**Kick-off: inline selective wave soldering machine**

Contract electronics makers still hand-solder the through-hole parts on boards that already carry surface-mount parts. They want a machine in the line that fluxes, preheats and solders only the chosen joints, from below. We plan to build 80 a year as a mid-priced product: cost matters, but uptime matters more.

**Boards**
- 60 to 400 mm wide, up to 450 mm long, up to 4 kg.
- Parts up to 90 mm above the board and 25 mm below it.
- Only the outer 6 mm along the two guided edges may be touched from above or below.
- Two wave sizes usable anywhere on one board without stopping to change tooling.

**Output**
- 30 boards an hour at 20 joints each.
- Boards at 100 to 130 °C when soldering starts.
- Lead-free solder at up to 300 °C, ready within an hour of a cold start.

**Line and site**
- Boards travel left to right with the front edge fixed. Pass line 940 to 965 mm and handshake to IPC-SMEMA-9851.
- Three-phase 400 V with neutral, fused at 40 A.
- Compressed air at 6 bar, nitrogen on G1/4, extraction ducts of 150 mm.
- No more than 60 l/min of nitrogen.
- Floor space 3.3 m along the line by 1.9 m deep, doors shut.
- No more than 1400 kg without solder. Customers move machines into place themselves, without a fork-lift truck.

**People**
- Operators stand beside it all shift. Opening a guard must stop the motion, but must not let the solder freeze. An emergency stop must also cut the solder heating.
- Daily and weekly care is done from the front. Only electricians go to the rear.

Processes, materials and suppliers are open.

**Design reasoning**

**What 120 seconds a board means**

Thirty boards an hour leaves 120 s each. At 3 s a joint, 20 joints take 60 s. Moving a 450 mm board in and out at 200 mm/s adds about 9 s, and the lift about 1 s, so soldering needs 70 s. Heating 4 kg by 100 K takes about 400 kJ (4 kg × 1 kJ/kg K × 100 K). If half of 14.4 kW reaches the board, that is 56 s.

One station doing everything would be the shortest machine. But 70 + 56 = 126 s is already too slow before any flux is applied. I use three bays in a row: flux, preheat, solder.

**Moving the solder, not the board**

The board could be carried over a fixed nozzle. A 450 × 400 board would then sweep 900 × 800 mm, and the heater that keeps it warm would need over three times the area of my 470 × 480 panel. Loose parts would also be shaken at every start. So the board stands clamped, and the solder travels under it on an XY table of 510 × 450 mm. The flux jet gets the same travel.

Both tables use 16 × 10 ball screws and size 20 profile rails on milled aluminium beds. A 400 W servo gives 1.27 N m × 2π × 0.9 / 10 mm = 718 N on the solder axes.

**Two wave sizes**

One pot would mean changing a hot nozzle within a batch. I fit two pots, each with its own lift. The front nozzle has a 6 mm bore and a 10 mm tip, the rear one 4 and 8 mm. The pots' jackets are 190 mm across, so they stand 200 mm apart.

Each pot reaches 350 mm of a 450 mm width. Together they cover it all, but both sizes reach only the strip from 100 to 350 mm behind the front edge. Full overlap on a 400 mm board needs 100 mm more travel at the front and 50 mm at the rear. At the front the wire feeder, 288 mm from the table's middle, would stand 8 mm out through the door's face. I accepted the shortfall to keep the depth, but the solder table must get that travel, and there is room: 1.73 + 0.15 = 1.88 m of 1.9 m.

**A pump with nothing turning in the solder**

An impeller needs a shaft in the bath, where dross collects and wears it. I use an induction pump: six coils round a titanium well drive the solder down a 2 mm gap and up a 12 mm bore to the nozzle. A 5 mm wave stands 96 mm over the bath, so it needs 7000 kg/m³ × 9.81 × 0.096 m = 6.6 kPa. I estimate that the pump gives 8 kPa; this must be tested early.

Hot lead-free solder dissolves bare stainless steel, so pot, well and riser are titanium grade 2, welded under argon. The core inside the well must carry the magnetic field, which titanium cannot, so it is nitrided steel. The nozzle must be wetted by solder: it is tinned mild steel, screwed on as a wearing part.

A pot holds 1.85 l, about 13 kg. Bringing it to 300 °C takes 13 kg × (0.23 kJ/kg K × 280 K + 60 kJ/kg) = 1.6 MJ, or 22 minutes at 1200 W without losses; I expect about 35. A 150 W heater keeps the foot of the well molten, and the pump stays locked until bath and foot have both melted.

**Getting under the rails**

The raised nozzle stands 2 mm below the board. The rails reach 52 mm below the board's underside, so a lift stroke under 50 mm would strike them. A stroke of 58 mm leaves 8 mm.

**Holding 4 mm of edge**

Extended pins on roller chain carry the board, and they reach 4 mm under it. The clamps reach in 3.5 mm and the stop fingers 4.5 mm. The chain's lower run is led up close beneath the upper one, out of the nozzles' way.

Each chain's stepper gives 0.8 N m / 20.3 mm = 39 N. A pair pulls 79 N, against 4 kg × 9.81 × 0.3 = 12 N of friction under the heaviest board.

The conveyor has two sections, so one board is soldered while the next is prepared. Three sections would separate flux from preheat too, but need two more motors and another handover.

All four rails come from one aluminium extrusion with chain tracks, board guide and T-slots. At 5.8 m a machine, 80 machines use about 467 m a year, enough to justify a die. Over 1696 mm between its seats, the entry rail grows 3.9 mm when 100 K warmer. It is fixed at the middle seat and slides over the outer one, in a slot that allows 4 mm. The 100 K is assumed, so the rail's warmth must be measured, and the slot lengthened if it is more. Three linked screws set the width from 50 to 450 mm.

**Heat from both sides**

Eight 1300 W quartz lamps lie under the board, and a 4 kW hot air unit blows from above. The lamps cover 640 × 480 mm. A 3 kW panel over the solder station holds the temperature; it tilts up 23° for access.

**Frame and skin at 80 a year**

The frame is steel tube, welded in a jig, with table seats milled after welding. Doors, hoods and end surrounds are laser-cut, folded and powder-coated sheet, so they need no dedicated tools. The tables' plates and the conveyor's seats are milled. Motors, ball screws, guide rails, lamps, chains, valves, the flux jet and most electrics are bought.

Eight M20 feet raise the pass line from 860 to 965 mm, with 15 mm of stem still above the thread. Beside each foot is a 500 kg castor; an even share of the machine is 144 kg.

**Guards that leave the solder molten**

Hoods, front doors and the light curtains at the board openings feed a safety relay that drops the drives, pumps, process heaters, valves, wire feeders and flux jet. The pot heaters have their own contactor, dropped only by an emergency stop or the temperature limiter.

**Order of assembly**

1. Weld and coat the frame; fit castors and feet.
2. Fit the flux tray and flux table, then the solder table with its bench-built pots.
3. Fit the lamp tray, conveyor and upper heaters.
4. Fit bulkheads and electrical plates, then wire.
5. Hang doors, roofs, hoods and console; close the ends last.

**Check against the brief**

- **Board size:** met, 50 to 450 mm wide and 510 mm long. Boards over 450 mm need the solder stop moved to its second place.
- **Board mass:** missed with thin boards, to be tested with others. The chains can pull 4 kg, but nothing holds up the middle of a wide, hot board, and the raised nozzle stands only 2 mm below it. A 450 × 400 mm board of 1.6 mm FR4 sags 5 × 39 N × (400 mm)³ / (384 × 20 GPa × 154 mm⁴) = 11 mm cold, and more at 130 °C, where FR4 is softer. A distance sensor must set the lifts' height; its place beside the nozzles and the way of its lead have yet to be worked out. The buyer must say whether joints may set in so bent a board.
- **Parts above:** met. The top heater's arms are lowest, 102 mm over the board's underside.
- **Parts below:** met in transport for cold boards, with 53 mm at the end openings: the sag takes 25 + 11 = 36 mm, for which 32 mm would be 4 mm short. A hot board may sag by 53 - 25 = 28 mm; whether it stays within that is to be tested. Beside a joint, a 25 mm part must stay about 15 mm from the nozzle's axis to clear the nitrogen shroud.
- **Edge strip:** met, 4.8 mm at most with the 0.3 mm play at the board guide.
- **Two wave sizes anywhere:** missed. The nozzles have bores of 6 and 4 mm, but both pots reach only the shared strip. How doors, hoods, frame and drag chains make way for the solder table's added travel has yet to be worked out.
- **30 boards an hour:** about 50 by calculation; to be tested.
- **100 to 130 °C:** to be tested with heavy boards.
- **Solder at 300 °C, ready in an hour:** to be tested; estimate 35 minutes.
- **Pass line, edge and handshake:** met, once the feet are wound out 80 to 105 mm.
- **Mains:** to be measured with all axes moving. The worst phase adds up to 17 + 5.8 + 4.4 + 4 + 5.6 = 37 A of 40 A, but the drives' 4 A is an estimate.
- **Air, nitrogen and extraction connections:** met, with G1/4 inlets, an air unit for up to 10 bar and three 150 mm stubs.
- **Nitrogen use:** set to 2 × 25 = 50 l/min; whether that shields the wave is to be tested.
- **Floor space:** met with doors and hoods shut, 2.96 × 1.73 m over screw heads, handles and isolator knob, and 1.88 m deep with the solder table's added travel. An open hood reaches 0.22 m in front of the doors.
- **Mass:** estimated at 1150 kg; to be weighed. Moving it by hand is missed on an uneven floor, where three castors may carry it all. They stand in two rows, so one of the three bears about half: 1150 / 2 = 575 kg, or 700 kg at the brief's limit. The castors are rated at 500 kg; they must be changed for ones that bear 700 kg.
- **Guards:** missed in part. Drives and pumps lose power and the solder stays hot, but the hot air fan runs on in its casing. Without current the valves spring to a middle position that vents their cylinders, so that at most their own weight moves clamps and stops; valves with two positions would drive them back up to 10 mm. The wire feeders and the flux jet share the valves' switched supply, as otherwise only the control would stop them. Whether the fan may run on is a question to the buyer. Run-down times are to be tested.
- **Emergency stop:** met in the circuit; it also drops the pot heaters' contactor.
- **Care from the front:** met for nozzles, skimming, flux and gas settings. Wiping the lamp glass is to be tested, as its far edge lies 0.87 m behind the door faces, and 0.97 m once the solder table's travel moves them out by 100 mm. The rear doors need a key, but the mains isolator is at the rear too, so whoever switches the machine off must go there: missed. The isolator must move to the left surround's front, in a box sealed against the flux fumes; this box and the way of the mains there and back have yet to be worked out.
- **Operators beside it all shift:** not shown; noise, fumes and the heat of what they can touch have to be measured.
- **Cost:** not costed.
- **Uptime:** not worked out yet; it needs the wear and repair times of pumps, nozzles and lamps.

Two more weak spots remain. Flux and preheat share one pair of chains, so their transfers are tied together. Nozzles wear; I expect 3 to 12 weeks from each, still to be tested.

The model that follows doesn't yet have the solder table's added travel, the distance sensor, the isolator at the front or the stronger castors. These four, and the buyer's word on bent boards and the hot air fan, hold up its release.

design.py (build123d, millimetres) builds the pieces and their assembly, and ends with product, the parts list, where each made piece names the folder of its shop programs. Its other words: bodies: what moves as one, the first standing still; joins: how the copies of a body hold; joints: a tree, each at 0 in the pose drawn; stops: copies that meet at the end of a range; loops: pins that close a linkage; couples: gears, screws, belts and cables; cables: drawn only; order: each copy with the way it comes from, and how far; show: about six seconds of the product at work; yearly: how many are made in a year; spec: the ratings, loads, sizes and flows of such a product; drives: what moves each axis; tools: tool points with their payload; harnesses: wires and cables with their ends, holds and runs, cut to length. Part 1 of 8:

FILE: design.py
"""Inline selective wave soldering machine: flux, preheat and twin-pot solder stations in one cabinet."""

import functools
import math
from collections import defaultdict, namedtuple
from contextlib import contextmanager

from build123d import *


# Cabinet. x runs along the line from the middle, y back from the door faces, z up from the floor.
LENGTH, HEIGHT = 2950, 1390
DEPTH = 1650
SURROUND_W, SURROUND_T = 90, 2
INNER = LENGTH / 2 - SURROUND_W
SKIRT, CREASE, KNEE, SHOULDER, BROW = (25, 135), (0, 290), (0, 885), (245, 1340), (330, HEIGHT)  # the front, as (y, z)
SKIN, SEAM = 1.5, 4
DOOR_SEAMS = (SEAM / 2 - INNER, -500, 440, INNER - SEAM / 2)
HOOD_SEAMS = (-INNER, -474, 438, INNER)

# Frame
TUBE, WIDE_TUBE, LIGHT_TUBE, WALL, BASE_WALL, SPACER_D = 60, 100, 40, 3, 4, 20
SPACER_Z = ((260, 700), (770,), (260, 1280))  # on the front, middle and rear post
TAPPED_WALL, HINGE_WALL, BEAM_WALL = 6, 5, 4  # of the tubes to which conveyor, hoods and heaters are screwed
BENTS = (-INNER + TUBE / 2, -495, 440, INNER - TUBE / 2)  # middles of the four cross frames
FRAME_FRONT, FRAME_BACK = 50, DEPTH - 50
BULKHEAD_Y = 1200
BASE_Z, BASE_TOP, SILL_TOP = 140, 200, 815
WAIST_TOP, FLUX_BEARER_TOP = 740, 480
ROOF_T = 2
BEAM_Z, HINGE_BEAM_Y = HEIGHT - ROOF_T - TUBE, 502
RAFTER_X, RAFTER_FOOT_Y = (-1365, -495, 450, 1365), 90
FLOOR_T, DECK_T, DECK_SEAT, PAD_T = 2, 12, 10, 12  # seat and pads are milled after welding
VENT_D, VENT_IN = 5, 100  # each closed tube breathes while it is welded and stoved
FEET = ((-1365, 1), (-495, 1), (575, -1), (1365, -1))  # x of each foot, and the side on which its castor stands
FOOT_Y, CASTOR_X, CASTOR_Y, FOOT_PLATE_X, FOOT_PLATE_Y, FOOT_PLATE_T = 95, 45, 190, 35, 155, 16  # x from the foot
FOOT_STEM, FOOT_TOP = 20, 260  # the stems go up through the base: they raise the board line to 965 (IPC-SMEMA-9851) with 15 in hand

# Doors, hoods and console
DOOR_TOP, DOOR_D, DOOR_BEVEL, DOOR_SWING = 813, 40, 23, 90
PIVOT_IN, PIVOT_Y, DOOR_PIN, DOOR_HINGE_Z = 20, 10, 8, {1: (340, 710), -1: (340, 1200)}
LUG_D, LUG_H, PINTLE_L = 22, 28, 16
LATCH_Z, LOCK_Z, CAM_Y, CAM_T = 505, (220, 728), 59.5, 5
HOOD_PIVOT, HOOD_LIP_Z, HOOD_BACK, HOOD_SWING = (500, 1396), 822, 495, 68
HOOD_HINGE_X, CHEEK_T, CHEEK_D = 272, 3, 30
PANE_Z, PANE_T, PANE_LAP = (920, 1308), 3, 30
TAPE_W, TAPE_T = 12, 1.1  # lets a pane grow with the heat
STRUT_FOOT, STRUT_HEAD, STRUT_IN = (477, 1345), (232, 1245), 30  # the balls of a gas spring, hood shut
HANDLE_SPAN, HANDLE_Z = 120, 842
RECESS_W, DESK_BACK, RISER_TOP, WALL_Y, WALL_FOOT = 750, 200, 978, 385, 1145
MONITOR_W, MONITOR_H, MONITOR_D, MONITOR_Y, MONITOR_Z = 400, 240, 45, 290, (1310, 1570)
STOP_BUTTON_Z, START_BUTTON_Z = 1143, 1075
TOWER = (282, 1510)
EXHAUST_D, EXHAUST_Y = 150, 1000

# Conveyor
LINE_Z, LINE_Y = 860, 380  # the board's underside and its fixed front edge
BOARD_W, BOARD_MIN, BOARD_MAX, BOARD_L, BOARD_T = 250, 50, 450, 330, 1.6
SECTIONS = {"entry": (-1461, 440), "solder": (442, 1460)}  # each takes an even number of chain links
RAIL_IN, RAIL_OUT, RAIL_TOP, RAIL_FOOT = 15, 45, 12, -52  # from the board's edge and underside
SPROCKET_R, SPROCKET_TEETH, SPROCKET_IN, CHAIN_PITCH = 20.3, 20, 33, 6.35  # ISO 606 04C
SPROCKET_Z = -1.5 - SPROCKET_R
WIDTH_X, WIDTH_Z, WIDTH_BACK, WIDTH_SPREAD, WIDTH_LEAD = (-1340, 440, 1340), 782, 1035, 20, 3
RAIL_SCREW_X, RAIL_SCREW_Y = 42, 28
STOP_X = {"flux": -680, "preheat": 235, "solder": 1035}  # where the board's leading edge halts
LONG_STOP_X = 1095  # the solder stop's second place, for boards over 450 long, and the end of the nozzles' reach
FEED_OUT = LENGTH / 2 - STOP_X["flux"] + BOARD_L  # from the flux stop onto the next machine
CLAMP_X, AIR_STROKE = {"front": (560, 950), "rear": (570, 1250)}, 10
SENSOR_X = (*(x - 30 for x in STOP_X.values()), 1240, -1240)  # before each stop, at the outlet and at the inlet

# Tables, each at home: right, front and down
TRAVEL_X, TRAVEL_Y, TRAVEL_Z, LEAD = 510, 450, 58, 10
BED_T, RIB_W, RIB_H, SCREW_Z, CARRIAGE_Z, PLATE_T, END_T, END_ROOM = 15, 30, 20, 25, 50, 15, 12, 27
SCREW_SHOULDER, FREE_END = 93, 16
AXES = {  # travel, length of what it carries, distance between the rails, blocks along each rail
    "Flux y": (TRAVEL_Y, 150, 260, (0,)),
    "Flux x": (TRAVEL_X, 150, 120, (0,)),
    "Solder y": (TRAVEL_Y, 280, 400, (-60, 60)),
    "Solder x": (TRAVEL_X, 200, 250, (-55, 55)),
    "Lift": (TRAVEL_Z, 150, 120, (0,)),
}
TIP_Z = LINE_Z - 2 - TRAVEL_Z  # jet and lowered nozzles pass under the rails
POT_PITCH, LIFT_X = 200, 175
CHAINS = {  # drag chains: inside height and width, outside height and width, bend radius, pitch, length of an end bracket
    "Flux y": (18, 37, 23, 48, 75, 31, 30),
    "Flux x": (18, 37, 23, 48, 48, 31, 30),
    "Solder y": (25, 57, 35, 73, 75, 46, 40),
    "Solder x": (25, 57, 35, 73, 75, 46, 40),
}
Y_CHAIN_X, X_CHAIN_Y, CHAIN_MOUTH, CHAIN_BED_T, BRACKET_T = -58, {"Flux": 145, "Solder": 262}, 45, 10, 3  # in the frame of the x axis
TIE_OUT, TIE_LAND, CHAIN_LANE = 12, 22, 13  # before a chain's mouth: its cable ties, and the plate that they go through; two bundles from its middle
POT_D, POT_T, JACKET_D, PILLAR_D, PILLAR_R = 140, 3, 190, 10, 85
POT_RIM, POT_FLOOR, SHELF_TOP, PUMP_FOOT = -75, -225, -240, -397  # from the nozzle's tip
COILS, COIL_H, TOOTH_H, COIL_TURNS, COIL_WIRE, COIL_AMPS, COIL_HZ = 6, 12, 6, 230, 0.8, 2, 200

# Heaters
HEATER_X, HEATER_W, HEATER_L, HEATER_H, HEATER_PIVOT, HEATER_TILT = 810, 520, 585, 75, (920, 1005), 23
ARM, ARM_TOP, HEATER_BEAM, STAY_Y, CATCH_Z = 25, 987, 50, 580, 1170
PREHEAT_X, PREHEAT_Y, LAMPS, LAMP_PITCH = -20, 605, 8, 60

WHITE, BLUE, GREY, DARK = "#e3e4de paint", "#0a5888 paint", "#b8b6aa paint", "#2a2c2e paint"
STEEL, SHEET, ALU, TOOLING, INOX = "mild steel S235", "steel DC01", "aluminium 6061-T6", "aluminium tooling plate", "stainless steel 304"
LEAD_IN, PRESS, OVERRUN = 0.5, 0.03, 0.01  # the chamfer at a close fit; a dowel pin's interference; a hole's run past its faces
PITCH = {3: 0.5, 4: 0.7, 5: 0.8, 6: 1, 8: 1.25, 12: 1.75, 16: 2, 20: 2.5}
CLEAR = {3: 3.4, 4: 4.5, 5: 5.5, 6: 6.6, 8: 9}
HEADS = {"Cap": {3: (5.5, 3), 4: (7, 4), 5: (8.5, 5), 6: (10, 6), 8: (13, 8)}, "Button": {4: (7.6, 2.2), 5: (9.5, 2.75), 6: (10.5, 3.3)}}
NORMS = {"Cap": "ISO4762", "Button": "ISO7380", "Set": "ISO4026"}
X, Y, Z, O = Vector(1, 0, 0), Vector(0, 1, 0), Vector(0, 0, 1), Vector(0, 0, 0)
CUT, BOTH = Mode.SUBTRACT, (-1, 1)


# ---------------------------------------------------------------- Features

def outline(points):
    """A face through (u, v) corners; (u, v, r) rounds that corner."""
    corners, edges = [], []
    for i, point in enumerate(points):
        before, at, after = (Vector(*points[k % len(points)][:2]) for k in (i - 1, i, i + 1))
        if len(point) < 3 or not point[2]:
            corners.append((at,))
            continue
        a, b = (before - at).normalized(), (after - at).normalized()
        half = math.acos(a.dot(b)) / 2
        reach = point[2] / math.tan(half)
        corners.append((at + a * reach, at + (a + b).normalized() * point[2] * (1 / math.sin(half) - 1), at + b * reach))
    for corner, following in zip(corners, corners[1:] + corners[:1]):
        if len(corner) == 3:
            edges.append(Edge.make_three_point_arc(*corner))
        edges.append(Edge.make_line(corner[-1], following[0]))
    return Face(Wire(edges))


def prism(points, plane, start, end, mode=Mode.ADD):
    extrude(plane.offset(start) * outline(points), amount=end - start, dir=plane.z_dir, mode=mode)


def oblong(w, h, r=0, u=0, v=0):
    return [(u + a * w / 2, v + b * h / 2, r) for a, b in ((-1, -1), (1, -1), (1, 1), (-1, 1))]


def block(x0, x1, y0, y1, z0, z1, mode=Mode.ADD):
    with Locations(((x0 + x1) / 2, (y0 + y1) / 2, (z0 + z1) / 2)):
        Box(abs(x1 - x0), abs(y1 - y0), abs(z1 - z0), mode=mode)


def rod(d, start, end, at=O, way=Z, mode=Mode.ADD):
    with Locations(Plane(Vector(at) + way * (start + end) / 2, z_dir=way)):
        Cylinder(d / 2, abs(end - start), mode=mode)


def turned(points, mode=Mode.ADD):
    """Revolves (radius, z) corners about z."""
    revolve(Plane.XZ * outline(points), Axis.Z, mode=mode)


def bored(d, start, end, at=O, way=Z):
    """A reamed or bored seat, with a lead-in at each mouth."""
    r = d / 2
    section = outline([(0, start), (r + LEAD_IN, start), (r, start + LEAD_IN), (r, end - LEAD_IN), (r + LEAD_IN, end), (0, end)])
    revolve(place(at, way) * (Plane.XZ * section), Axis(at, way), mode=CUT)


def hexagon(flats, start, end, at=O):
    prism([(p.X, p.Y) for p in (Vector(at) + polar(flats / math.sqrt(3), 60 * k) for k in range(6))], Plane.XY, start, end)


def polar(r, degrees, z=0):
    return Vector(r * math.cos(math.radians(degrees)), r * math.sin(math.radians(degrees)), z)


def inset(line, t):
    """The open line moved by t to its right."""
    normals = [Vector(b[1] - a[1], a[0] - b[0]).normalized() for a, b in zip(line, line[1:])]
    shifts = [(m + n) * (t / (1 + m.dot(n))) for m, n in zip(normals[:1] + normals, normals + normals[-1:])]
    return [(p[0] + s.X, p[1] + s.Y) for p, s in zip(line, shifts)]


def folded(line, t, x0, x1):
    """Sheet bent along x, with an inside radius of t. The (y, z) line is one face; the metal lies to its right."""
    right = [(b[0] - a[0]) * (c[1] - b[1]) < (b[1] - a[1]) * (c[0] - b[0]) for a, b, c in zip(line, line[1:], line[2:])]
    face = [(*p, r) for p, r in zip(line, [0, *(2 * t if turn else t for turn in right), 0])]
    back = [(*p, r) for p, r in zip(inset(line, t), [0, *(t if turn else 2 * t for turn in right), 0])]
    prism(face + back[::-1], Plane.YZ, x0, x1)


def pan(corners, t, depth, plane=Plane.XY):
    """Sheet with a flange bent up at each edge, inside radius t. The corners run anticlockwise round the outside."""
    ring = [p[:2] for p in corners]
    floor = [Vector(*p) for p in inset(ring[-1:] + ring + ring[:1], -2 * t)[1:-1]]
    prism([(p.X, p.Y) for p in floor], plane, 0, t)
    for i, a in enumerate(floor):
        before, b, after = (floor[k % len(floor)] for k in (i - 1, i + 1, i + 2))
        along, span = (b - a).normalized(), (b - a).length
        across = Plane(plane.location * Plane(a, x_dir=along.cross(Z), z_dir=-along).location)
        laps = [t * math.tan(math.radians(along.get_angle(edge)) / 2) - 0.2 for edge in (a - before, after - b)]
        prism([(-t, 0), (2 * t, 0, 2 * t), (2 * t, 3 * t), (t, 3 * t), (t, t, t), (-t, t)], across, 0.4 - span, -0.4)
        prism([(t, 2.5 * t), (2 * t, 2.5 * t), (2 * t, depth), (t, depth)], across, -span - laps[1], laps[0])


def tube(w, h, length, wall=WALL, plane=Plane.YZ):
    """Hollow section, from the plane onward."""
    prism(oblong(w, h, 2 * wall), plane, 0, length)
    prism(oblong(w - 2 * wall, h - 2 * wall, wall), plane, 0, length, CUT)


def belt_face(wheels):
    """The face within a belt that runs anticlockwise over (centre, radius) wheels; one with a negative radius presses on its back."""
    normals = [math.degrees(math.atan2((b - a).Y, (b - a).X) - math.acos((r - s) / (b - a).length)) for (a, r), (b, s) in zip(wheels, wheels[1:] + wheels[:1])]
    edges = []
    for k, (centre, r) in enumerate(wheels):
        (following, s), on, off = wheels[(k + 1) % len(wheels)], normals[k - 1], normals[k]
        middle = on + ((off - on) % 360 - 360 * (r < 0)) / 2
        edges += [Edge.make_three_point_arc(*(centre + polar(r, a) for a in (on, middle, off))), Edge.make_line(centre + polar(r, off), following + polar(s, off))]
    return Face(Wire(edges))


def thread(d, start, end, male=False, pitch=None):
    return {"male": male, "d": d, "pitch": pitch or PITCH[d], "from": list(start), "to": list(end)}


# ---------------------------------------------------------------- The parts list and the assembly

PIECES, MAKERS, PLACES, HOLES = {}, {}, defaultdict(list), defaultdict(list)
BODIES, JOINS, JOINTS, STOPS, LOOPS, COUPLES, DRIVES, TOOLS, FLOWS, ORDER = defaultdict(list, frame=[]), [], [], [], [], [], [], [], [], []
NOW = {"frame": Location(), "body": "frame", "steps": ORDER, "step": None}
ROPES, EARTHS, PORTS, UNITS = [], {}, {}, {}  # UNITS: the copy for each tag of the circuit diagram
Port = namedtuple("Port", "by at out pins row pitch", defaults=("", X, 0))  # where wires or hoses meet a piece, in its coordinates


def piece_name(make):
    return make.__name__[len("make_"):].replace("_", " ").capitalize()


def ported(**ports):
    def note(make):
        PORTS[piece_name(make)] = ports
        return make

    return note


def listed(make, entry):
    """Enters a piece in the parts list. Its last feature is its screw holes, which HOLES takes from its listed threads and from where the screws stand."""
    name = piece_name(make)
    for tapped in entry.get("threads", ()) if "folder" in entry else ():
        if not tapped["male"]:
            span = Vector(tapped["to"]) - Vector(tapped["from"])
            HOLES[name].append(("thread", tapped["d"], span.length, tuple(tapped["from"]), tuple(span.normalized())))

    @functools.cache
    @functools.wraps(make)
    def drilled():
        with BuildPart() as piece:
            add(make())
            if HOLES[name]:
                add([Solid.make_cylinder(d / 2, depth + OVERRUN * (1 + (kind == "clear")), Plane(at, z_dir=way).offset(-OVERRUN)) for kind, d, depth, at, way in HOLES[name]], mode=CUT)
        return piece.part

    PIECES[name], MAKERS[name] = entry, drilled
    return drilled


def made(material, finish, **more):
    return lambda make: listed(make, {"folder": make.__name__[len("make_"):], "material": material, "finish": finish, **more})


def bought(what, material, finish, grams, **more):
    return lambda make: listed(make, {"bought": what, "material": material, "finish": finish, "grams": grams, **more})


def standard(norm):
    return lambda make: listed(make, {"bought": norm})


def place(at=O, z=Z, x=None):
    """At a point, with the piece's z and x along the given ways."""
    z = Vector(z)
    return Plane(Vector(at), x_dir=Vector(x) if x is not None else Y if abs(z.X) > 0.9 else X, z_dir=z).location


def spot(at, frame=None):
    return [round(v, 4) + 0 for v in ((frame or NOW["frame"]) * Location(Vector(at))).position]


def heading(way, frame=None):
    frame = frame or NOW["frame"]
    return [round(v, 7) + 0 for v in (frame * Location(Vector(way))).position - frame.position]


@contextmanager
def setting(**changes):
    before = dict(NOW)
    NOW.update(changes)
    yield
    NOW.update(before)


def here(at=O, z=Z, x=None):
    """What follows is laid out in this frame."""
    return setting(frame=NOW["frame"] * (at if isinstance(at, Location) else place(at, z, x)))


def piece_of(copy):
    return copy.rpartition("-")[0]


def place_of(copy):
    return PLACES[piece_of(copy)][int(copy.rpartition("-")[2]) - 1]


def on(copy):
    """What follows is laid out in the frame of this copy."""
    return setting(frame=place_of(copy))


def body(name):
    """What follows moves with this body."""
    return setting(body=name)


def way_in(way):
    """A vector is the side that a piece comes from and, if longer than 1, how far; a list of vectors is its path, from its place outward."""
    if isinstance(way, str):
        return {"in_place": way}
    if isinstance(way, list):
        return {"path": [heading(move) for move in way]}
    return {"from": heading(way.normalized()), "travel": round(way.length) if way.length > 1.5 else 100}


def together(way=Z):
    """What follows goes in at one step."""
    NOW["steps"].append({"put": [], **way_in(way)})
    return setting(step=NOW["steps"][-1])


def aside(name, way=Z):
    """What follows is built on the bench, and goes in as one."""
    NOW["steps"] += [{"group": name, "steps": []}, {"put": ["@" + name], **way_in(way)}]
    return setting(steps=NOW["steps"][-2]["steps"])


def put(name, at=O, z=Z, x=None, way=None, **joins):
    """Fits a copy, from the side of its own z unless a way is given; weld=, press=, glue= and so on name what it is joined to."""
    PLACES[name].append(NOW["frame"] * place(at, z, x))
    copy = f"{name}-{len(PLACES[name])}"
    BODIES[NOW["body"]].append(copy)
    if NOW["step"]:
        NOW["step"]["put"].append(copy)
    else:
        NOW["steps"].append({"put": [copy], **way_in(z if way is None else way)})
    JOINS.extend([copy, other, how] for how, others in joins.items() for other in ([others] if isinstance(others, str) else others))
    return copy


def drill(copy, at, way, d, depth, kind="clear"):
    """Notes a hole (clear, counterbore or tap) of a copy's piece, in the piece's coordinates."""
    name, frame = piece_of(copy), place_of(copy).inverse() * NOW["frame"]
    hole = (kind, d, round(depth, 2), tuple(spot(at, frame)), tuple(heading(way, frame)))
    if hole not in HOLES[name]:
        HOLES[name].append(hole)
        if kind == "tap" and "bought" in PIECES[name]:
            PIECES[name].setdefault("threads", []).append(thread(d, hole[3], spot(Vector(at) + way * depth, frame)))


@functools.cache
def make_screw(head, d, length):
    across, high = HEADS[head][d] if head in HEADS else (d, 0)
    crown = {"Cap": [(across / 2, 0), (across / 2, 0.9 * high), (across / 2 - 0.1 * high, high)], "Button": [(across / 2, 0), (across / 2, 0.2 * high), (0.38 * across, high, 0.4 * high)], "Set": []}[head]
    with BuildPart() as screw:
        turned([(0, -length), (0.38 * d, -length), (d / 2, 0.12 * d - length), (d / 2, 0), *crown, (0, high)])
        with BuildSketch(Plane.XY.offset(high)):
            RegularPolygon({"Cap": 0.4, "Button": 0.27, "Set": 0.25}[head] * d, 6, major_radius=False)
        extrude(amount=-0.55 * (high or 0.6 * d), mode=CUT)
    return screw.part


def screws(head, d, length, points, out, through, into, sunk=0, reach=0, deep=0, lock=False):
    """Screws at points of an outer face, heads toward out. through: (copy, thickness) from the head on; into: the copy to be tapped; sunk: the depth of a counterbore.
    They go in at one step; with reach, one by one from so far off. deep: the thickness of what is tapped right through.
    lock: they turn or shake, and go in with thread lock that bears 230 C."""
    name = f"{head} screw M{d}x{length}" + ", thread lock" * lock
    PIECES[name], MAKERS[name] = {"bought": f"{NORMS[head]} M{d}x{length}"}, functools.partial(make_screw, head, d, length)
    with setting() if reach else together(out * (length + sunk + 2)):
        for at in map(Vector, points):
            put(name, at - out * sunk, out, way=out * reach)
            if sunk and through:
                drill(through[0][0], at, -out, HEADS[head][d][0] + 1, sunk, "counterbore")
            grip = 0
            for copy, thickness in through:
                drill(copy, at - out * grip, -out, CLEAR[d], thickness)
                grip += thickness
            if into:
                drill(into, at - out * grip, -out, d, deep or sunk + length - grip + (2 if "bought" in PIECES[piece_of(into)] else 3.5) * PITCH[d], "tap")


def grid(xs, ys, zs):
    """All points with these coordinates; a number stands for itself."""
    xs, ys, zs = (v if isinstance(v, (tuple, list)) else (v,) for v in (xs, ys, zs))
    return [(x, y, z) for x in xs for y in ys for z in zs]


def thirds(r, z, first=180):
    return [polar(r, first + 120 * k, z) for k in range(3)]


def pair(half, middle=0):
    return (middle - half, middle + half)


def joint(name, kind, at, axis, span=None, **more):
    """A joint on the present body. What follows moves with it."""
    JOINTS.append({"name": name, "type": kind, "on": NOW["body"], "moves": name, "at": spot(at), "axis": heading(axis), **({"range": list(span)} if span else {}), **more})
    return body(name)


def amend(name, **more):
    next(entry for entry in JOINTS if entry["name"] == name).update(more)


def stop(name, at, *between):
    STOPS.append({"joint": name, "at": at, "between": list(between)})


def copies(name):
    return [where * MAKERS[name]() for where in PLACES[name]]


# ---------------------------------------------------------------- Frame: tubes MIG-welded in a jig, then powder-coated

BAYS = ("Flux", "Preheat", "Solder")
POST_Y = (FRAME_FRONT + TUBE / 2, BULKHEAD_Y + TUBE / 2, FRAME_BACK - TUBE / 2)
FLUX_X, FLUX_BEARER_Y = STOP_X["flux"] - TRAVEL_X / 2, pair(200, LINE_Y + TRAVEL_Y / 2)


CARRIAGE_OFFSET = 110  # from the nozzles to the middle of the solder x carriage
SOLDER_X = LONG_STOP_X - TRAVEL_X / 2 + CARRIAGE_OFFSET
TANK_AT, TANK_PAD_T = Vector(BENTS[1] - 160, 270, BASE_TOP + FLOOR_T + SKIN), 6
GAS_PANEL_X, GAS_PANEL_Y, GAS_PANEL_TOP, GAS_PANEL_D, GAS_PANEL_T = (-200, 360), 160, 620, 50, 3  # behind the middle front door
LATCH_SLOT_W, LATCH_SLOT_L, LATCH_SLOT_AT = 8, 66, (CAM_Y - POST_Y[0] + 3.8, LATCH_Z - BASE_TOP - 18)
HOME_REACH, HOME_GAP = 19, 8  # a home sensor's face: from its plate, and from what it senses


def bay(i):
    """The clear room between two cross frames."""
    return BENTS[i] + TUBE / 2, BENTS[i + 1] - TUBE / 2


def bay_width(i):
    return BENTS[i + 1] - BENTS[i] - TUBE


def bar(w, h, length, wall=WALL, plane=Plane.YZ):
    with BuildPart() as piece:
        tube(w, h, length, wall, plane)
    return piece.part


def closed_bar(w, length, wall=WALL, plane=Plane.YZ):
    """A square tube that is welded shut at both ends."""
    with BuildPart() as piece:
        tube(w, w, length, wall, plane)
        rod(VENT_D, 0, w, plane.z_dir * VENT_IN, -plane.y_dir, CUT)
    return piece.part


def plate(w, h, t, r=0):
    with BuildPart() as piece:
        prism(oblong(w, h, r), Plane.XY, 0, t)
    return piece.part


def ring(outside, bore, length):
    with BuildPart() as piece:
        turned([(bore / 2, 0), (outside / 2, 0), (outside / 2, length), (bore / 2, length)])
    return piece.part


def latch_post(length):
    with BuildPart() as post:
        tube(TUBE, TUBE, length, plane=Plane.XY)
        with BuildSketch(Plane.YZ), Locations(LATCH_SLOT_AT):  # takes the latch's cam
            SlotOverall(LATCH_SLOT_L, LATCH_SLOT_W, rotation=90)
        extrude(amount=TUBE, both=True, mode=CUT)
    return post.part


@made(STEEL, BLUE)
def make_base_rail():
    return bar(WIDE_TUBE, TUBE, 2 * INNER, BASE_WALL)


@made(STEEL, BLUE)
def make_base_cross():
    return closed_bar(TUBE, FRAME_BACK - FRAME_FRONT - 2 * WIDE_TUBE)


@made(STEEL, BLUE)
def make_front_post():
    return latch_post(SILL_TOP - TUBE - BASE_TOP)


@made(STEEL, BLUE)
def make_middle_post():
    return closed_bar(TUBE, BEAM_Z - BASE_TOP, TAPPED_WALL, Plane.XY)


@made(STEEL, BLUE)
def make_rear_post():
    return latch_post(BEAM_Z - BASE_TOP)


@made(STEEL, BLUE)
def make_sill():
    return bar(WIDE_TUBE, TUBE, 2 * INNER)


@made(STEEL, BLUE)
def make_waist_tube():
    return closed_bar(TUBE, POST_Y[1] - POST_Y[0] - TUBE, TAPPED_WALL)


@made(STEEL, BLUE)
def make_flux_side_tube():
    return closed_bar(TUBE, POST_Y[1] - POST_Y[0] - TUBE)


@made(STEEL, BLUE)
def make_flux_bearer():
    return closed_bar(TUBE, bay_width(0))


@made(STEEL, BLUE)
def make_flux_pad():
    return plate(290, 45, PAD_T)


@made(STEEL, BLUE)
def make_preheat_bearer():
    return closed_bar(LIGHT_TUBE, bay_width(1))


@made(STEEL, BLUE)
def make_hinge_beam():
    return bar(TUBE, TUBE, 2 * INNER, HINGE_WALL)


@made(STEEL, BLUE)
def make_roof_beam():
    return bar(TUBE, TUBE, 2 * INNER)


@made(STEEL, BLUE)
def make_long_roof_cross():
    return closed_bar(TUBE, BULKHEAD_Y - HINGE_BEAM_Y - TUBE)


@made(STEEL, BLUE)
def make_short_roof_cross():
    return closed_bar(TUBE, POST_Y[2] - POST_Y[1] - TUBE)


RAFTER = Vector(0, HINGE_BEAM_Y + 4 - RAFTER_FOOT_Y, BEAM_Z - SILL_TOP)


@made(STEEL, BLUE)
def make_rafter():
    mitre = LIGHT_TUBE / 2 * RAFTER.Y / RAFTER.Z
    with BuildPart() as rafter:
        tube(LIGHT_TUBE, LIGHT_TUBE, RAFTER.length + 2 * LIGHT_TUBE, plane=Plane.XY.offset(-LIGHT_TUBE))
        prism([(-LIGHT_TUBE, -2 * mitre), (LIGHT_TUBE, 2 * mitre), (LIGHT_TUBE, RAFTER.length + 2 * mitre), (-LIGHT_TUBE, RAFTER.length - 2 * mitre)],
              Plane.YZ, -LIGHT_TUBE, LIGHT_TUBE, Mode.INTERSECT)
    return rafter.part


@made(STEEL, BLUE, threads=[thread(d, (x, y - FOOT_PLATE_Y, 0), (x, y - FOOT_PLATE_Y, FOOT_PLATE_T)) for d, x, y in ((FOOT_STEM, -FOOT_PLATE_X, FOOT_Y), (16, CASTOR_X - FOOT_PLATE_X, CASTOR_Y))])
def make_foot_plate():
    return plate(110, 195, FOOT_PLATE_T, 8)


@made(STEEL, BLUE, threads=[thread(12, (x, 0, DECK_T), (x, 0, 0)) for x in pair(380)])  # for two eye bolts
def make_solder_deck():
    with BuildPart() as deck:
        add(plate(bay_width(2) - 4, POST_Y[2] - POST_Y[0] - TUBE, DECK_T, 5))
        prism(deck_seat(), Plane.XY, DECK_SEAT, DECK_T, CUT)
    return deck.part


def deck_seat():
    return oblong(bed_width("Solder y") + 20, bed_length("Solder y") + 46, 20, SOLDER_X - sum(bay(2)) / 2, LINE_Y + TRAVEL_Y / 2 - DEPTH / 2)


@made(SHEET, BLUE)
def make_gas_panel():
    with BuildPart() as panel:
        pan(oblong(GAS_PANEL_X[1] - GAS_PANEL_X[0], GAS_PANEL_TOP - BASE_TOP - FLOOR_T), GAS_PANEL_T, GAS_PANEL_D)
    return panel.part


@made(STEEL, BLUE)
def make_chain_bed():
    return plate(50, 400, CHAIN_BED_T)


@made(STEEL, BLUE, threads=[thread(12, O, (0, 0, END_T), pitch=1)])
def make_sensor_lug():
    with BuildPart() as lug:
        prism([(-20, -16), (16, -16, 8), (16, 16, 8), (-20, 16)], Plane.XY, 0, END_T)
    return lug.part


@made(SHEET, BLUE)
def make_flux_floor():
    return plate(bay_width(0) - 4, POST_Y[2] - POST_Y[0] - TUBE, FLOOR_T, 5)


@made(SHEET, BLUE)
def make_preheat_floor():
    return plate(bay_width(1) - 4, POST_Y[2] - POST_Y[0] - TUBE, FLOOR_T, 5)


@made(STEEL, BLUE)
def make_surround_spacer():
    return ring(SPACER_D, 0, SURROUND_W - SURROUND_T)


@made(STEEL, BLUE, threads=[thread(6, (7.5, 0, 0), (-7.5, 0, 0))])
def make_strut_lug():
    reach = HINGE_BEAM_Y - STRUT_FOOT[0]
    with BuildPart() as lug:
        prism([(-10, -10, 8), (reach, -10), (reach, 10), (-10, 10, 8)], Plane.YZ, -7.5, 7.5)
    return lug.part


@made(STEEL, BLUE)
def make_lock_keeper():
    return plate(30, 22, 3)


@bought("levelling foot M20 x 225 with lock nut, steel base 70, 2500 kg", "zinc steel", "chrome", 830, threads=[thread(FOOT_STEM, (0, 0, BASE_Z - FOOT_PLATE_T), (0, 0, FOOT_TOP), True)])
def make_levelling_foot():
    r, seat = FOOT_STEM / 2, BASE_Z - FOOT_PLATE_T
    with BuildPart() as foot:
        turned([(0, 0), (35, 0), (35, 7, 3), (15, 18), (r, 22), (r, FOOT_TOP - 1.5), (r - 1.5, FOOT_TOP), (0, FOOT_TOP)])
        hexagon(22, 23, 35)
        hexagon(30, seat - 16, seat)  # the lock nut
    return foot.part


@bought("heavy swivel castor 75 x 40, stem M16 x 15, 500 kg", "steel and PA6", "grey steel", 990, threads=[thread(16, O, (0, 0, 15), True)])
def make_castor():
    axle = (0, -22, -82)
    with BuildPart() as castor:
        rod(75, -20, 20, axle, X)
        fillet(castor.edges().filter_by(GeomType.CIRCLE), 5)
        rod(12, -31, 31, axle, X)
        for side in BOTH:
            prism([(20, -26), (-24, -26), (-38, -94, 8), (-10, -94, 8)], Plane.YZ, side * 23.5 - 2.5, side * 23.5 + 2.5)
        rod(64, -26, -5)
        prism(oblong(46, 46, 12), Plane.XY, -5, 0)
        rod(16, 0, 15)
    return castor.part


def hood_span(i):
    return HOOD_SEAMS[i] + SEAM / 2, HOOD_SEAMS[i + 1] - SEAM / 2


def fit_frame():
    """Returns the members that other modules are screwed to."""
    f, low, high = {}, BASE_Z + TUBE / 2, BEAM_Z + TUBE / 2
    rails = [put("Base rail", (-INNER, FRAME_FRONT + WIDE_TUBE / 2, low))]
    crosses = [put("Base cross", (x, FRAME_FRONT + WIDE_TUBE, low), x=Y, weld=rails) for x in (*BENTS, *pair(165, SOLDER_X))]
    rails.append(put("Base rail", (-INNER, FRAME_BACK - WIDE_TUBE / 2, low), -Z, way=Z, weld=crosses))
    feet = [(x, side, back, put("Foot plate", (x + FOOT_PLATE_X * side, DEPTH - FOOT_PLATE_Y if back else FOOT_PLATE_Y, BASE_Z - FOOT_PLATE_T * (upright := (side > 0) != back)),
                                Z if upright else -Z, X * side, way=-Z, weld=rails[back]))
            for back in (False, True) for x, side in FEET]
    f["deck"] = put("Solder deck", (sum(bay(2)) / 2, DEPTH / 2, BASE_TOP), weld=rails + crosses[4:])
    f["floors"] = [put(f"{BAYS[i]} floor", (sum(bay(i)) / 2, DEPTH / 2, BASE_TOP), weld=rails) for i in (0, 1)]
    f["front"] = [put("Front post", (x, POST_Y[0], BASE_TOP), weld=rails[0]) for x in BENTS]
    f["middle"] = [put("Middle post", (x, POST_Y[1], BASE_TOP), weld=cross) for x, cross in zip(BENTS, crosses)]
    f["rear"] = [put("Rear post", (x, POST_Y[2], BASE_TOP), x=-X, weld=rails[1]) for x in BENTS]
    bents = list(zip(BENTS, f["front"], f["middle"]))
    sides = [put("Flux side tube", (x, FRAME_FRONT + TUBE, FLUX_BEARER_TOP - TUBE / 2), x=Y, weld=posts) for x, *posts in bents[:2]]
    bearers = [put("Flux bearer", (bay(0)[0], y, FLUX_BEARER_TOP - TUBE / 2), weld=sides) for y in FLUX_BEARER_Y]
    f["pads"] = [put("Flux pad", (FLUX_X, y, FLUX_BEARER_TOP), weld=bearer) for y, bearer in zip(FLUX_BEARER_Y, bearers)]
    f["waist"] = [put("Waist tube", (x, FRAME_FRONT + TUBE, WAIST_TOP - TUBE / 2), x=Y, weld=posts) for x, *posts in bents]
    f["gas panel"] = put("Gas panel", (sum(GAS_PANEL_X) / 2, GAS_PANEL_Y, (GAS_PANEL_TOP + BASE_TOP + FLOOR_T) / 2), Y, way=Z, weld=f["floors"][1])
    f["chain bed"] = put("Chain bed", (FLUX_X - bed_length("Flux x") / 2 + Y_CHAIN_X, LINE_Y + 95, FLUX_BEARER_TOP), way=-X, weld=sides[0])
    f["width home"] = Vector(bay(0)[0] + 20, PEDESTAL_Y + CARRIER_Y + BOARD_MAX - BOARD_W + 10, WIDTH_Z - CARRIER_FOOT - HOME_GAP - HOME_REACH)
    put("Sensor lug", f["width home"] - Z * END_T, way=X, weld=f["waist"][0])
    f["preheat"] = [put("Preheat bearer", (bay(1)[0], y, WAIST_TOP - TUBE + LIGHT_TUBE / 2), weld=f["waist"][1:3]) for y in pair(180, PREHEAT_Y)]
    f["sill"] = put("Sill", (-INNER, FRAME_FRONT + WIDE_TUBE / 2, SILL_TOP - TUBE / 2), weld=f["front"])
    fit_cable_ways(f)
    foot = RAFTER_FOOT_Y + LIGHT_TUBE / 2 * RAFTER.length / RAFTER.Z
    rafters = [put("Rafter", (x, foot, SILL_TOP), RAFTER.normalized(), way=Z, weld=f["sill"]) for x in RAFTER_X]
    f["beams"] = [put("Hinge beam", (-INNER, HINGE_BEAM_Y + TUBE / 2, high), weld=rafters),
                  put("Roof beam", (-INNER, POST_Y[1], high), weld=f["middle"]), put("Roof beam", (-INNER, POST_Y[2], high), weld=f["rear"])]
    for x in BENTS:
        put("Long roof cross", (x, HINGE_BEAM_Y + TUBE, high), x=Y, weld=f["beams"][:2])
        put("Short roof cross", (x, BULKHEAD_Y + TUBE, high), x=Y, weld=f["beams"][1:])
    for i in range(3):
        for edge, side in zip(hood_span(i), (1, -1)):
            put("Strut lug", (edge + side * (STRUT_IN - BALL_RISE - 7.5), *STRUT_FOOT), way=-Y, weld=f["beams"][0])
    for i, side in ((1, -1), (2, 1)):
        for z in LOCK_Z:
            at, out = on_door(z)
            put("Lock keeper", at - out * (CAM_Y - 0.2) + X * (BENTS[i] + side * (TUBE / 2 + 15)), out, weld=f["front"][i])
    for face, row in ((1, "front"), (-1, "rear")):
        with here(Y * DEPTH * (face < 0), x=X * face):
            for i, (hand, *_) in enumerate(DOORS):
                f[row, i] = [put("Door hinge bracket", at, way=-Y, weld=f[row][i + (hand < 0)]) for at in door_pivots(i, face)]
    f["spacers"] = {side: [(put("Surround spacer", (side * INNER, y, z), X * side, weld=f[row][0 if side < 0 else 3]), y, z)
                           for row, y, heights in zip(("front", "middle", "rear"), POST_Y, SPACER_Z) for z in heights] for side in BOTH}

    for x, side, back, _ in feet:
        with here((x, DEPTH * back, BASE_Z - FOOT_PLATE_T)):
            inward = -1 if back else 1
            put("Castor", (CASTOR_X * side, inward * CASTOR_Y, 0), x=X * inward, way=-Z)
            at = Vector(0, inward * FOOT_Y, 0)
            drill(rails[back], at + Z * FOOT_PLATE_T, Z, FOOT_STEM + 2, TUBE)
            put("Levelling foot", at - Z * (BASE_Z - FOOT_PLATE_T), way=-Z * BASE_Z)
    return f


# ---------------------------------------------------------------- Ball screw axes
# An axis lies along x from its motor plate, with the floor of its bed at z = 0.

GUIDE = "profile rail and carriage 20, standard, with wipers and grease nipple, cut to length, 17.8 kN"
FIXED_SUPPORT, FREE_SUPPORT = "ball screw support unit, fixed end, EK12 form", "ball screw support unit, floating end, EF12 form, with ball bearing 6000"
SUPPORT_W, SUPPORT_FOOT, SUPPORT_BOLT = 70, 24, 26
SERVOS = {"Flux": "AC servo motor 60 flange, 0.2 kW, 3000 rpm, encoder", "Solder": "AC servo motor 60 flange, 0.4 kW, 3000 rpm, encoder",
          "Lift": "AC servo motor 60 flange, 0.4 kW, 3000 rpm, encoder, brake 1.5 N m"}
SERVO_BOLT, NUT_BOLT, NUT_X = 35 * math.sqrt(0.5), 19 * math.sqrt(0.5), 15
BUFFER_Z, HOME_Y, END_TOP = CARRIAGE_Z + PLATE_T / 2, 24, 70
SERVO_SPIGOT, NUT_SEAT = 50, 28.1
SERVO_L, OUTLET_W, OUTLET_Y, OUTLET_Z = {"Flux": 80, "Solder": 100, "Lift": 136}, 26, 46, 30
COLUMN_W, COLUMN_T, LIFT_W = 400, 20, 170


def bed_length(axis):
    return AXES[axis][0] + AXES[axis][1] + 2 * END_ROOM


def bed_width(axis):
    return AXES[axis][2] + RIB_W


def rail_holes(axis):
    count = (bed_length(axis) - 24) // 60 + 1
    return [bed_length(axis) / 2 + 60 * (k - (count - 1) / 2) for k in range(count)]


def rail_screws(axis):
    """The level rails carry a twentieth of their rating and have a screw in every second hole, counted from both ends; the other holes are capped."""
    holes = rail_holes(axis)
    return [x for k, x in enumerate(holes) if axis == "Lift" or min(k, len(holes) - 1 - k) % 2 == 0]


def screw_length(axis):
    return bed_length(axis) - SCREW_SHOULDER - FREE_END


def bed(axis):
    with BuildPart() as piece:
        block(0, bed_length(axis), *pair(bed_width(axis) / 2), -BED_T, RIB_H)
        block(0, bed_length(axis), *pair(bed_width(axis) / 2 - RIB_W), 0, RIB_H, CUT)
    return piece.part


def end_plate(motor):
    with BuildPart() as piece:
        prism([(-38, -BED_T, 3), (38, -BED_T, 3), (38, END_TOP, 8), (-38, END_TOP, 8)], Plane.YZ, -END_T, 0)
        if motor:
            bored(SERVO_SPIGOT, -END_T, 0, (0, 0, SCREW_Z), X)  # H7, for the spigot of a 60 flange
    return piece.part


def rail_section(length, play, mode=Mode.ADD):
    w, waist, h = 10 + play, 7.3 + play, 17.5
    half = [(w, -play), (w, 8), (waist, 10), (waist, 12), (w, 14), (w, h - 1 + play), (w - 1, h + play)]
    prism(half + [(-u, v) for u, v in half[::-1]], Plane.YZ, -length / 2, length / 2, mode)


def guide_rail(axis):
    with BuildPart() as rail:
        rail_section(bed_length(axis) - 4, 0)
        with Locations(*[(x - bed_length(axis) / 2, 0, 17.5) for x in rail_holes(axis)]):
            Hole(4.75, 0.3)
        with Locations(*[(x - bed_length(axis) / 2, 0, 17.5) for x in rail_screws(axis)]):
            CounterBoreHole(3, 4.75, 8.5)
    return rail.part


def ball_screw(axis):
    n = screw_length(axis)
    with BuildPart() as screw:
        turned([(0, -59), (4.5, -59), (5, -58.5), (5, -44), (6, -44), (6, 0), (8, 0), (8, n), (5, n), (5, n + 8), (4.8, n + 8), (4.8, n + 9.1), (5, n + 9.1),
                (5, n + 10.5), (4.5, n + 11), (0, n + 11)])
    return screw.part


BALL_SCREW = "ball screw and nut 16 x 10, cut to length, 10.8 kN"


def bought_rail(axis):
    return bought(GUIDE, "bearing steel", "ground steel", round(2.21 * bed_length(axis)))


def bought_screw(axis):
    return bought(BALL_SCREW, "bearing steel", "bright steel", round(1.54 * screw_length(axis)),
                  threads=[thread(16, O, (0, 0, screw_length(axis)), True, LEAD), thread(12, (0, 0, -44), (0, 0, -34), True, 1)])


def servo_case(family):
    length = SERVO_L[family]
    with BuildPart() as case:
        prism(oblong(60, 60, 4), Plane.XY, 17 - length, 0)
        prism(oblong(56, 56, 4), Plane.XY, -length, 17 - length)
        for at in grid(pair(SERVO_BOLT), pair(SERVO_BOLT), 0):
            rod(14, -length, -7.5, at, mode=CUT)
        rod(SERVO_SPIGOT, 0, 3)
        prism(oblong(OUTLET_W, OUTLET_W, 3, 0, OUTLET_Z - length), Plane.XZ, -OUTLET_Y, -28)  # the outlet of the power and encoder cables
        rod(14.2, -64, 3, mode=CUT)
    return case.part


def servo_shaft():
    with BuildPart() as shaft:
        turned([(0, -60), (7, -60), (7, 29.5), (6.5, 30), (0, 30)])
    return shaft.part


@made(TOOLING, "aluminium")
def make_flux_y_bed():
    return bed("Flux y")


@bought_rail("Flux y")
def make_flux_y_rail():
    return guide_rail("Flux y")


@bought_screw("Flux y")
def make_flux_y_screw():
    return ball_screw("Flux y")


@made(TOOLING, "aluminium")
def make_flux_x_bed():
    return bed("Flux x")


@bought_rail("Flux x")
def make_flux_x_rail():
    return guide_rail("Flux x")


@bought_screw("Flux x")
def make_flux_x_screw():
    return ball_screw("Flux x")


@made(TOOLING, "aluminium")
def make_solder_y_bed():
    return bed("Solder y")


@bought_rail("Solder y")
def make_solder_y_rail():
    return guide_rail("Solder y")


@bought_screw("Solder y")
def make_solder_y_screw():
    return ball_screw("Solder y")


@made(TOOLING, "aluminium")
def make_solder_x_bed():
    return bed("Solder x")


@bought_rail("Solder x")
def make_solder_x_rail():
    return guide_rail("Solder x")


@bought_screw("Solder x")
def make_solder_x_screw():
    return ball_screw("Solder x")


@made(TOOLING, "aluminium")
def make_lift_bed():
    return bed("Lift")


@bought_rail("Lift")
def make_lift_rail():
    return guide_rail("Lift")


@bought_screw("Lift")
def make_lift_screw():
    return ball_screw("Lift")


@bought(SERVOS["Flux"], "aluminium and steel", "black paint", 795)
@ported(leads=Port("lead", (0, OUTLET_Y, OUTLET_Z - SERVO_L["Flux"]), Y))
def make_flux_servo():
    return servo_case("Flux")


@bought(SERVOS["Flux"], "steel C45", "steel", 105)
def make_flux_servo_shaft():
    return servo_shaft()


@bought(SERVOS["Solder"], "aluminium and steel", "black paint", 1195)
@ported(leads=Port("lead", (0, OUTLET_Y, OUTLET_Z - SERVO_L["Solder"]), Y))
def make_solder_servo():
    return servo_case("Solder")


@bought(SERVOS["Solder"], "steel C45", "steel", 105)
def make_solder_servo_shaft():
    return servo_shaft()


@bought(SERVOS["Lift"], "aluminium and steel", "black paint", 1455)
@ported(leads=Port("lead", (0, OUTLET_Y - 8, OUTLET_Z + OUTLET_W / 2 - SERVO_L["Lift"]), Z))
def make_lift_servo():
    return servo_case("Lift")


@bought(SERVOS["Lift"], "steel C45", "steel", 105)
def make_lift_servo_shaft():
    return servo_shaft()


BUFFER_THREAD = thread(6, (-END_T, 0, BUFFER_Z), (0, 0, BUFFER_Z))


@made(ALU, "aluminium", threads=[BUFFER_THREAD])
def make_axis_motor_plate():
    return end_plate(True)


@made(ALU, "aluminium", threads=[BUFFER_THREAD, thread(12, (-END_T, HOME_Y, BUFFER_Z), (0, HOME_Y, BUFFER_Z), pitch=1)])
def make_axis_end_plate():
    return end_plate(False)


@made(ALU, "aluminium")
def make_nut_bracket():
    with BuildPart() as bracket:
        prism([(-32, 3, 6), (32, 3, 6), (32, CARRIAGE_Z), (-32, CARRIAGE_Z)], Plane.YZ, 0, 40)
        bored(NUT_SEAT, 0, 40, (0, 0, SCREW_Z), X)
    return bracket.part


@bought(GUIDE, "bearing steel", "ground steel", 300)
def make_guide_block():
    with BuildPart() as carriage:
        block(-25.25, 25.25, -22, 22, 4.6, 30)
        block(-38.75, 38.75, -21.3, 21.3, 4.6, 28.7)
        rail_section(80, 0.15, CUT)
    return carriage.part


@bought(BALL_SCREW, "bearing steel", "grey steel", 241, threads=[thread(16, (0, 0, -10), (0, 0, 47), pitch=LEAD)])
def make_ball_nut():
    with BuildPart() as nut:
        turned([(8, -10), (24, -10), (24, 0), (14, 0), (14, 47), (8, 47)])
        block(-24, 24, -20, 20, -10, 47, Mode.INTERSECT)
    return nut.part


def support_block(z0, z1):
    block(*pair(SUPPORT_W / 2), -SCREW_Z, SUPPORT_FOOT - SCREW_Z, z0, z1)
    prism(oblong(36, 36, 2), Plane.XY, z0, z1)


@bought(FIXED_SUPPORT, "steel C45", "blackened steel", 361)
def make_fixed_support():
    with BuildPart() as housing:
        support_block(-26, -2)
        block(-16, 16, -16, 16, -32, -26)
        rod(19.9, -32, 0, mode=CUT)
    return housing.part


@bought(FIXED_SUPPORT, "bearing steel", "ground steel", 55, threads=[thread(12, (0, 0, 34), (0, 0, 42), pitch=1)])
def make_fixed_support_bearing():
    with BuildPart() as bearing:  # inner rings, collars and the lock nut that come with the unit
        turned([(6, 0), (9.9, 0), (9.9, 34), (11, 34), (11, 42), (6, 42)])
    return bearing.part


@bought(FREE_SUPPORT, "steel C45", "blackened steel", 278)
def make_free_support():
    with BuildPart() as housing:
        support_block(-6, 14)
        for d, start, end in ((26, -6, 0), (10, 0, 8), (26, 8, 14)):  # the bearing floats in the housing's bore
            rod(d, start, end, mode=CUT)
    return housing.part


@bought("shaft circlip DIN 471 10 x 1, groove 9.6 x 1.1", "spring steel", "blackened steel", 0.4, flexible=True)
def make_bearing_circlip():
    with BuildPart() as clip:
        rod(12.6, 0, 1, -X * 0.3)
        for y in pair(2.3):
            rod(3.4, 0, 1, (6, y, 0))
            rod(1.5, 0, 1, (6.2, y, 0), mode=CUT)
        rod(9.6, 0, 1, mode=CUT)
        block(0, 9, -0.5, 0.5, 0, 1, CUT)
    return clip.part


@bought("inductive home sensor M12 x 1 with lock nut, 10 mm on all metals, PNP 24 V, side cable", "brass", "chrome", 22, threads=[thread(12, (0, 0, -END_T), (0, 0, 10), True, 1)])
@ported(lead=Port("lead", (6, 0, -END_T - 6), X))
def make_home_sensor():
    with BuildPart() as sensor:
        turned([(0, -END_T - 9), (6, -END_T - 9, 1), (6, 10), (5.2, 10), (5.2, HOME_REACH, 0.5), (0, HOME_REACH)])
        hexagon(17, -END_T - 3, -END_T)
    return sensor.part


def coupling(d, length, hub, bores):
    folds = [(d / 2 - 1 - 3 * (k % 2), hub + k * (length - 2 * hub) / 8) for k in range(9)]
    with BuildPart() as piece:
        turned([(bores[0] / 2, 0), (d / 2, 0), (d / 2, hub), *folds, (d / 2, length - hub), (d / 2, length), (bores[1] / 2, length),
                (bores[1] / 2, length - hub), (d / 2 - 5, length - hub), (d / 2 - 5, hub), (bores[0] / 2, hub)])
    return piece.part


@bought("bellows coupling 10 N m, 40 x 44, clamp hubs 14 and 10", "aluminium and steel", "aluminium", 94)
def make_servo_coupling():
    return coupling(40, 44, 14, (14, 10))


@bought("rubber buffer 20 x 25 M6, stud 10 mm", "rubber HNBR", "black rubber", 16, threads=[thread(6, O, (0, 0, -10), True)])
def make_axis_buffer():
    with BuildPart() as buffer:
        turned([(0, -10), (3, -10), (3, 0), (10, 0), (10, 25, 2), (0, 25)])
    return buffer.part


END_PLATES = {}


@contextmanager
def fit_axis(axis, name, bed_copy, carried, sign, leads):
    """Builds an axis on its bed, with the carriage at home, far from the motor. leads: the side, along y, on which the cables of motor and sensor leave.
    carried: the piece that lies on the blocks, and its place over their middle. What follows rides on it, in the frame of that middle."""
    travel, span, gauge, block_x = AXES[axis]
    length, family, middle, fixed = bed_length(axis), axis.split()[0], END_ROOM + span / 2 + travel, NOW["body"]
    joint(name, "slide", (middle, 0, CARRIAGE_Z), X * sign, sorted((-travel * sign, 0)))
    joint(rotor := f"{name} screw", "hinge", (SCREW_SHOULDER, 0, SCREW_Z), X)
    blocks = []
    for y in pair(gauge / 2):
        rail = put(f"{axis} rail", (length / 2, y, RIB_H))
        screws("Cap", 5, 20, grid(rail_screws(axis), y, RIB_H + 17.5), Z, [(rail, 17.5)], bed_copy, 8.5)
        with body(name):
            blocks += [(x, y, put("Guide block", (middle + x, y, RIB_H), way=X * (length - middle - x + 40))) for x in block_x]

    with aside(f"{name} spindle"), here((0, 0, SCREW_Z), X):
        with together():
            with body(rotor):
                screw = put(f"{axis} screw", Z * SCREW_SHOULDER)
            with body(name):
                nut = put("Ball nut", Z * (middle + NUT_X))
        with body(name):
            bracket = put("Nut bracket", (0, -SCREW_Z, middle + NUT_X), Y, Z, way=Z)
            screws("Cap", 5, 20, grid(pair(NUT_BOLT), pair(NUT_BOLT), middle + NUT_X - 10), -Z, [(nut, 10)], bracket, lock=True)
        with together(-Z):
            near = put("Fixed support", Z * SCREW_SHOULDER)
            with body(rotor):
                put("Fixed support bearing", Z * SCREW_SHOULDER, -Z)
        far = put("Free support", Z * (length - FREE_END))
        with body(rotor):
            put("Bearing circlip", Z * (length - FREE_END + 8), snap=screw)
            hub = put("Servo coupling", Z * 4, way=-Z, clamp=screw)
    for support, x in ((near, SCREW_SHOULDER - 14), (far, length - FREE_END + 4)):
        screws("Cap", 8, 35, grid(x, pair(SUPPORT_BOLT), SUPPORT_FOOT), Z, [(support, SUPPORT_FOOT)], bed_copy, deep=BED_T)

    plates = END_PLATES[name] = []
    for piece, x, inward in (("Axis motor plate", 0, X), ("Axis end plate", length, -X)):
        with here((x, 0, 0), x=inward):
            with aside(f"{name} {piece[5:]}"):
                plates.append(put(piece))
                put("Axis buffer", (0, 0, BUFFER_Z), X)
                if x:
                    put("Home sensor", (0, HOME_Y, BUFFER_Z), X, Y * -leads, way=-X)
            screws("Cap", 6, 20, grid(-END_T, pair(13), -BED_T / 2), -X, [(plates[-1], END_T)], bed_copy, 6.5)
    with here((-END_T, 0, SCREW_Z), X, Z * -leads):
        with together(-Z):
            case = put(f"{family} servo")
            with body(rotor):
                shaft = put(f"{family} servo shaft", clamp=hub)
        screws("Cap", 5, 16, grid(pair(SERVO_BOLT), pair(SERVO_BOLT), -7.5), -Z, [(case, 7.5)], plates[0])

    thrust = (0.64 if family == "Flux" else 1.27) * 2 * math.pi * 0.9 / LEAD * 1000
    COUPLES.append({"follows": rotor, "drive": name, "ratio": -sign * 360 / LEAD, "between": [screw, nut], "unit": True})
    DRIVES.append({"joint": name, "by": [case, shaft], "rated": round(thrust - 5, -1), "peak": round(2.9 * thrust, -1),
                   "speed": {"Flux": 400, "Solder": 200, "Lift": 100}[family], "brake": family == "Lift"})
    with body(name), here((middle, 0, CARRIAGE_Z + PLATE_T)):
        carriage = put(*carried)
        for x, y, copy in blocks:
            screws("Cap", 5, 12, grid(pair(18, x), pair(16, y), 0), Z, [(carriage, PLATE_T)], copy, 8.5)
        screws("Cap", 6, 20, grid(NUT_X + 20, pair(24), 0), Z, [(carriage, PLATE_T)], bracket, 6.5)
        yield carriage


def chain_height(axis):
    return 2 * CHAINS[axis][4] + CHAINS[axis][2]


def chain_runs(axis):
    """From the middle of a drag chain's bend to the mouths of its fixed and its moving end."""
    family, pitch, bracket = axis.split()[0], *CHAINS[axis][5:]
    if axis.endswith("y"):  # its upper run passes over the x motor
        return bracket + pitch + TRAVEL_Y / 2, bed_width(f"{family} x") / 2 + CHAIN_MOUTH + 25
    return bracket + pitch + TRAVEL_X / 2, bracket + pitch


def chain_screws(axis, z):
    """From the mouth of an end bracket."""
    return grid(CHAINS[axis][6] / 2, pair(CHAINS[axis][1] / 2 - 4.5), z)
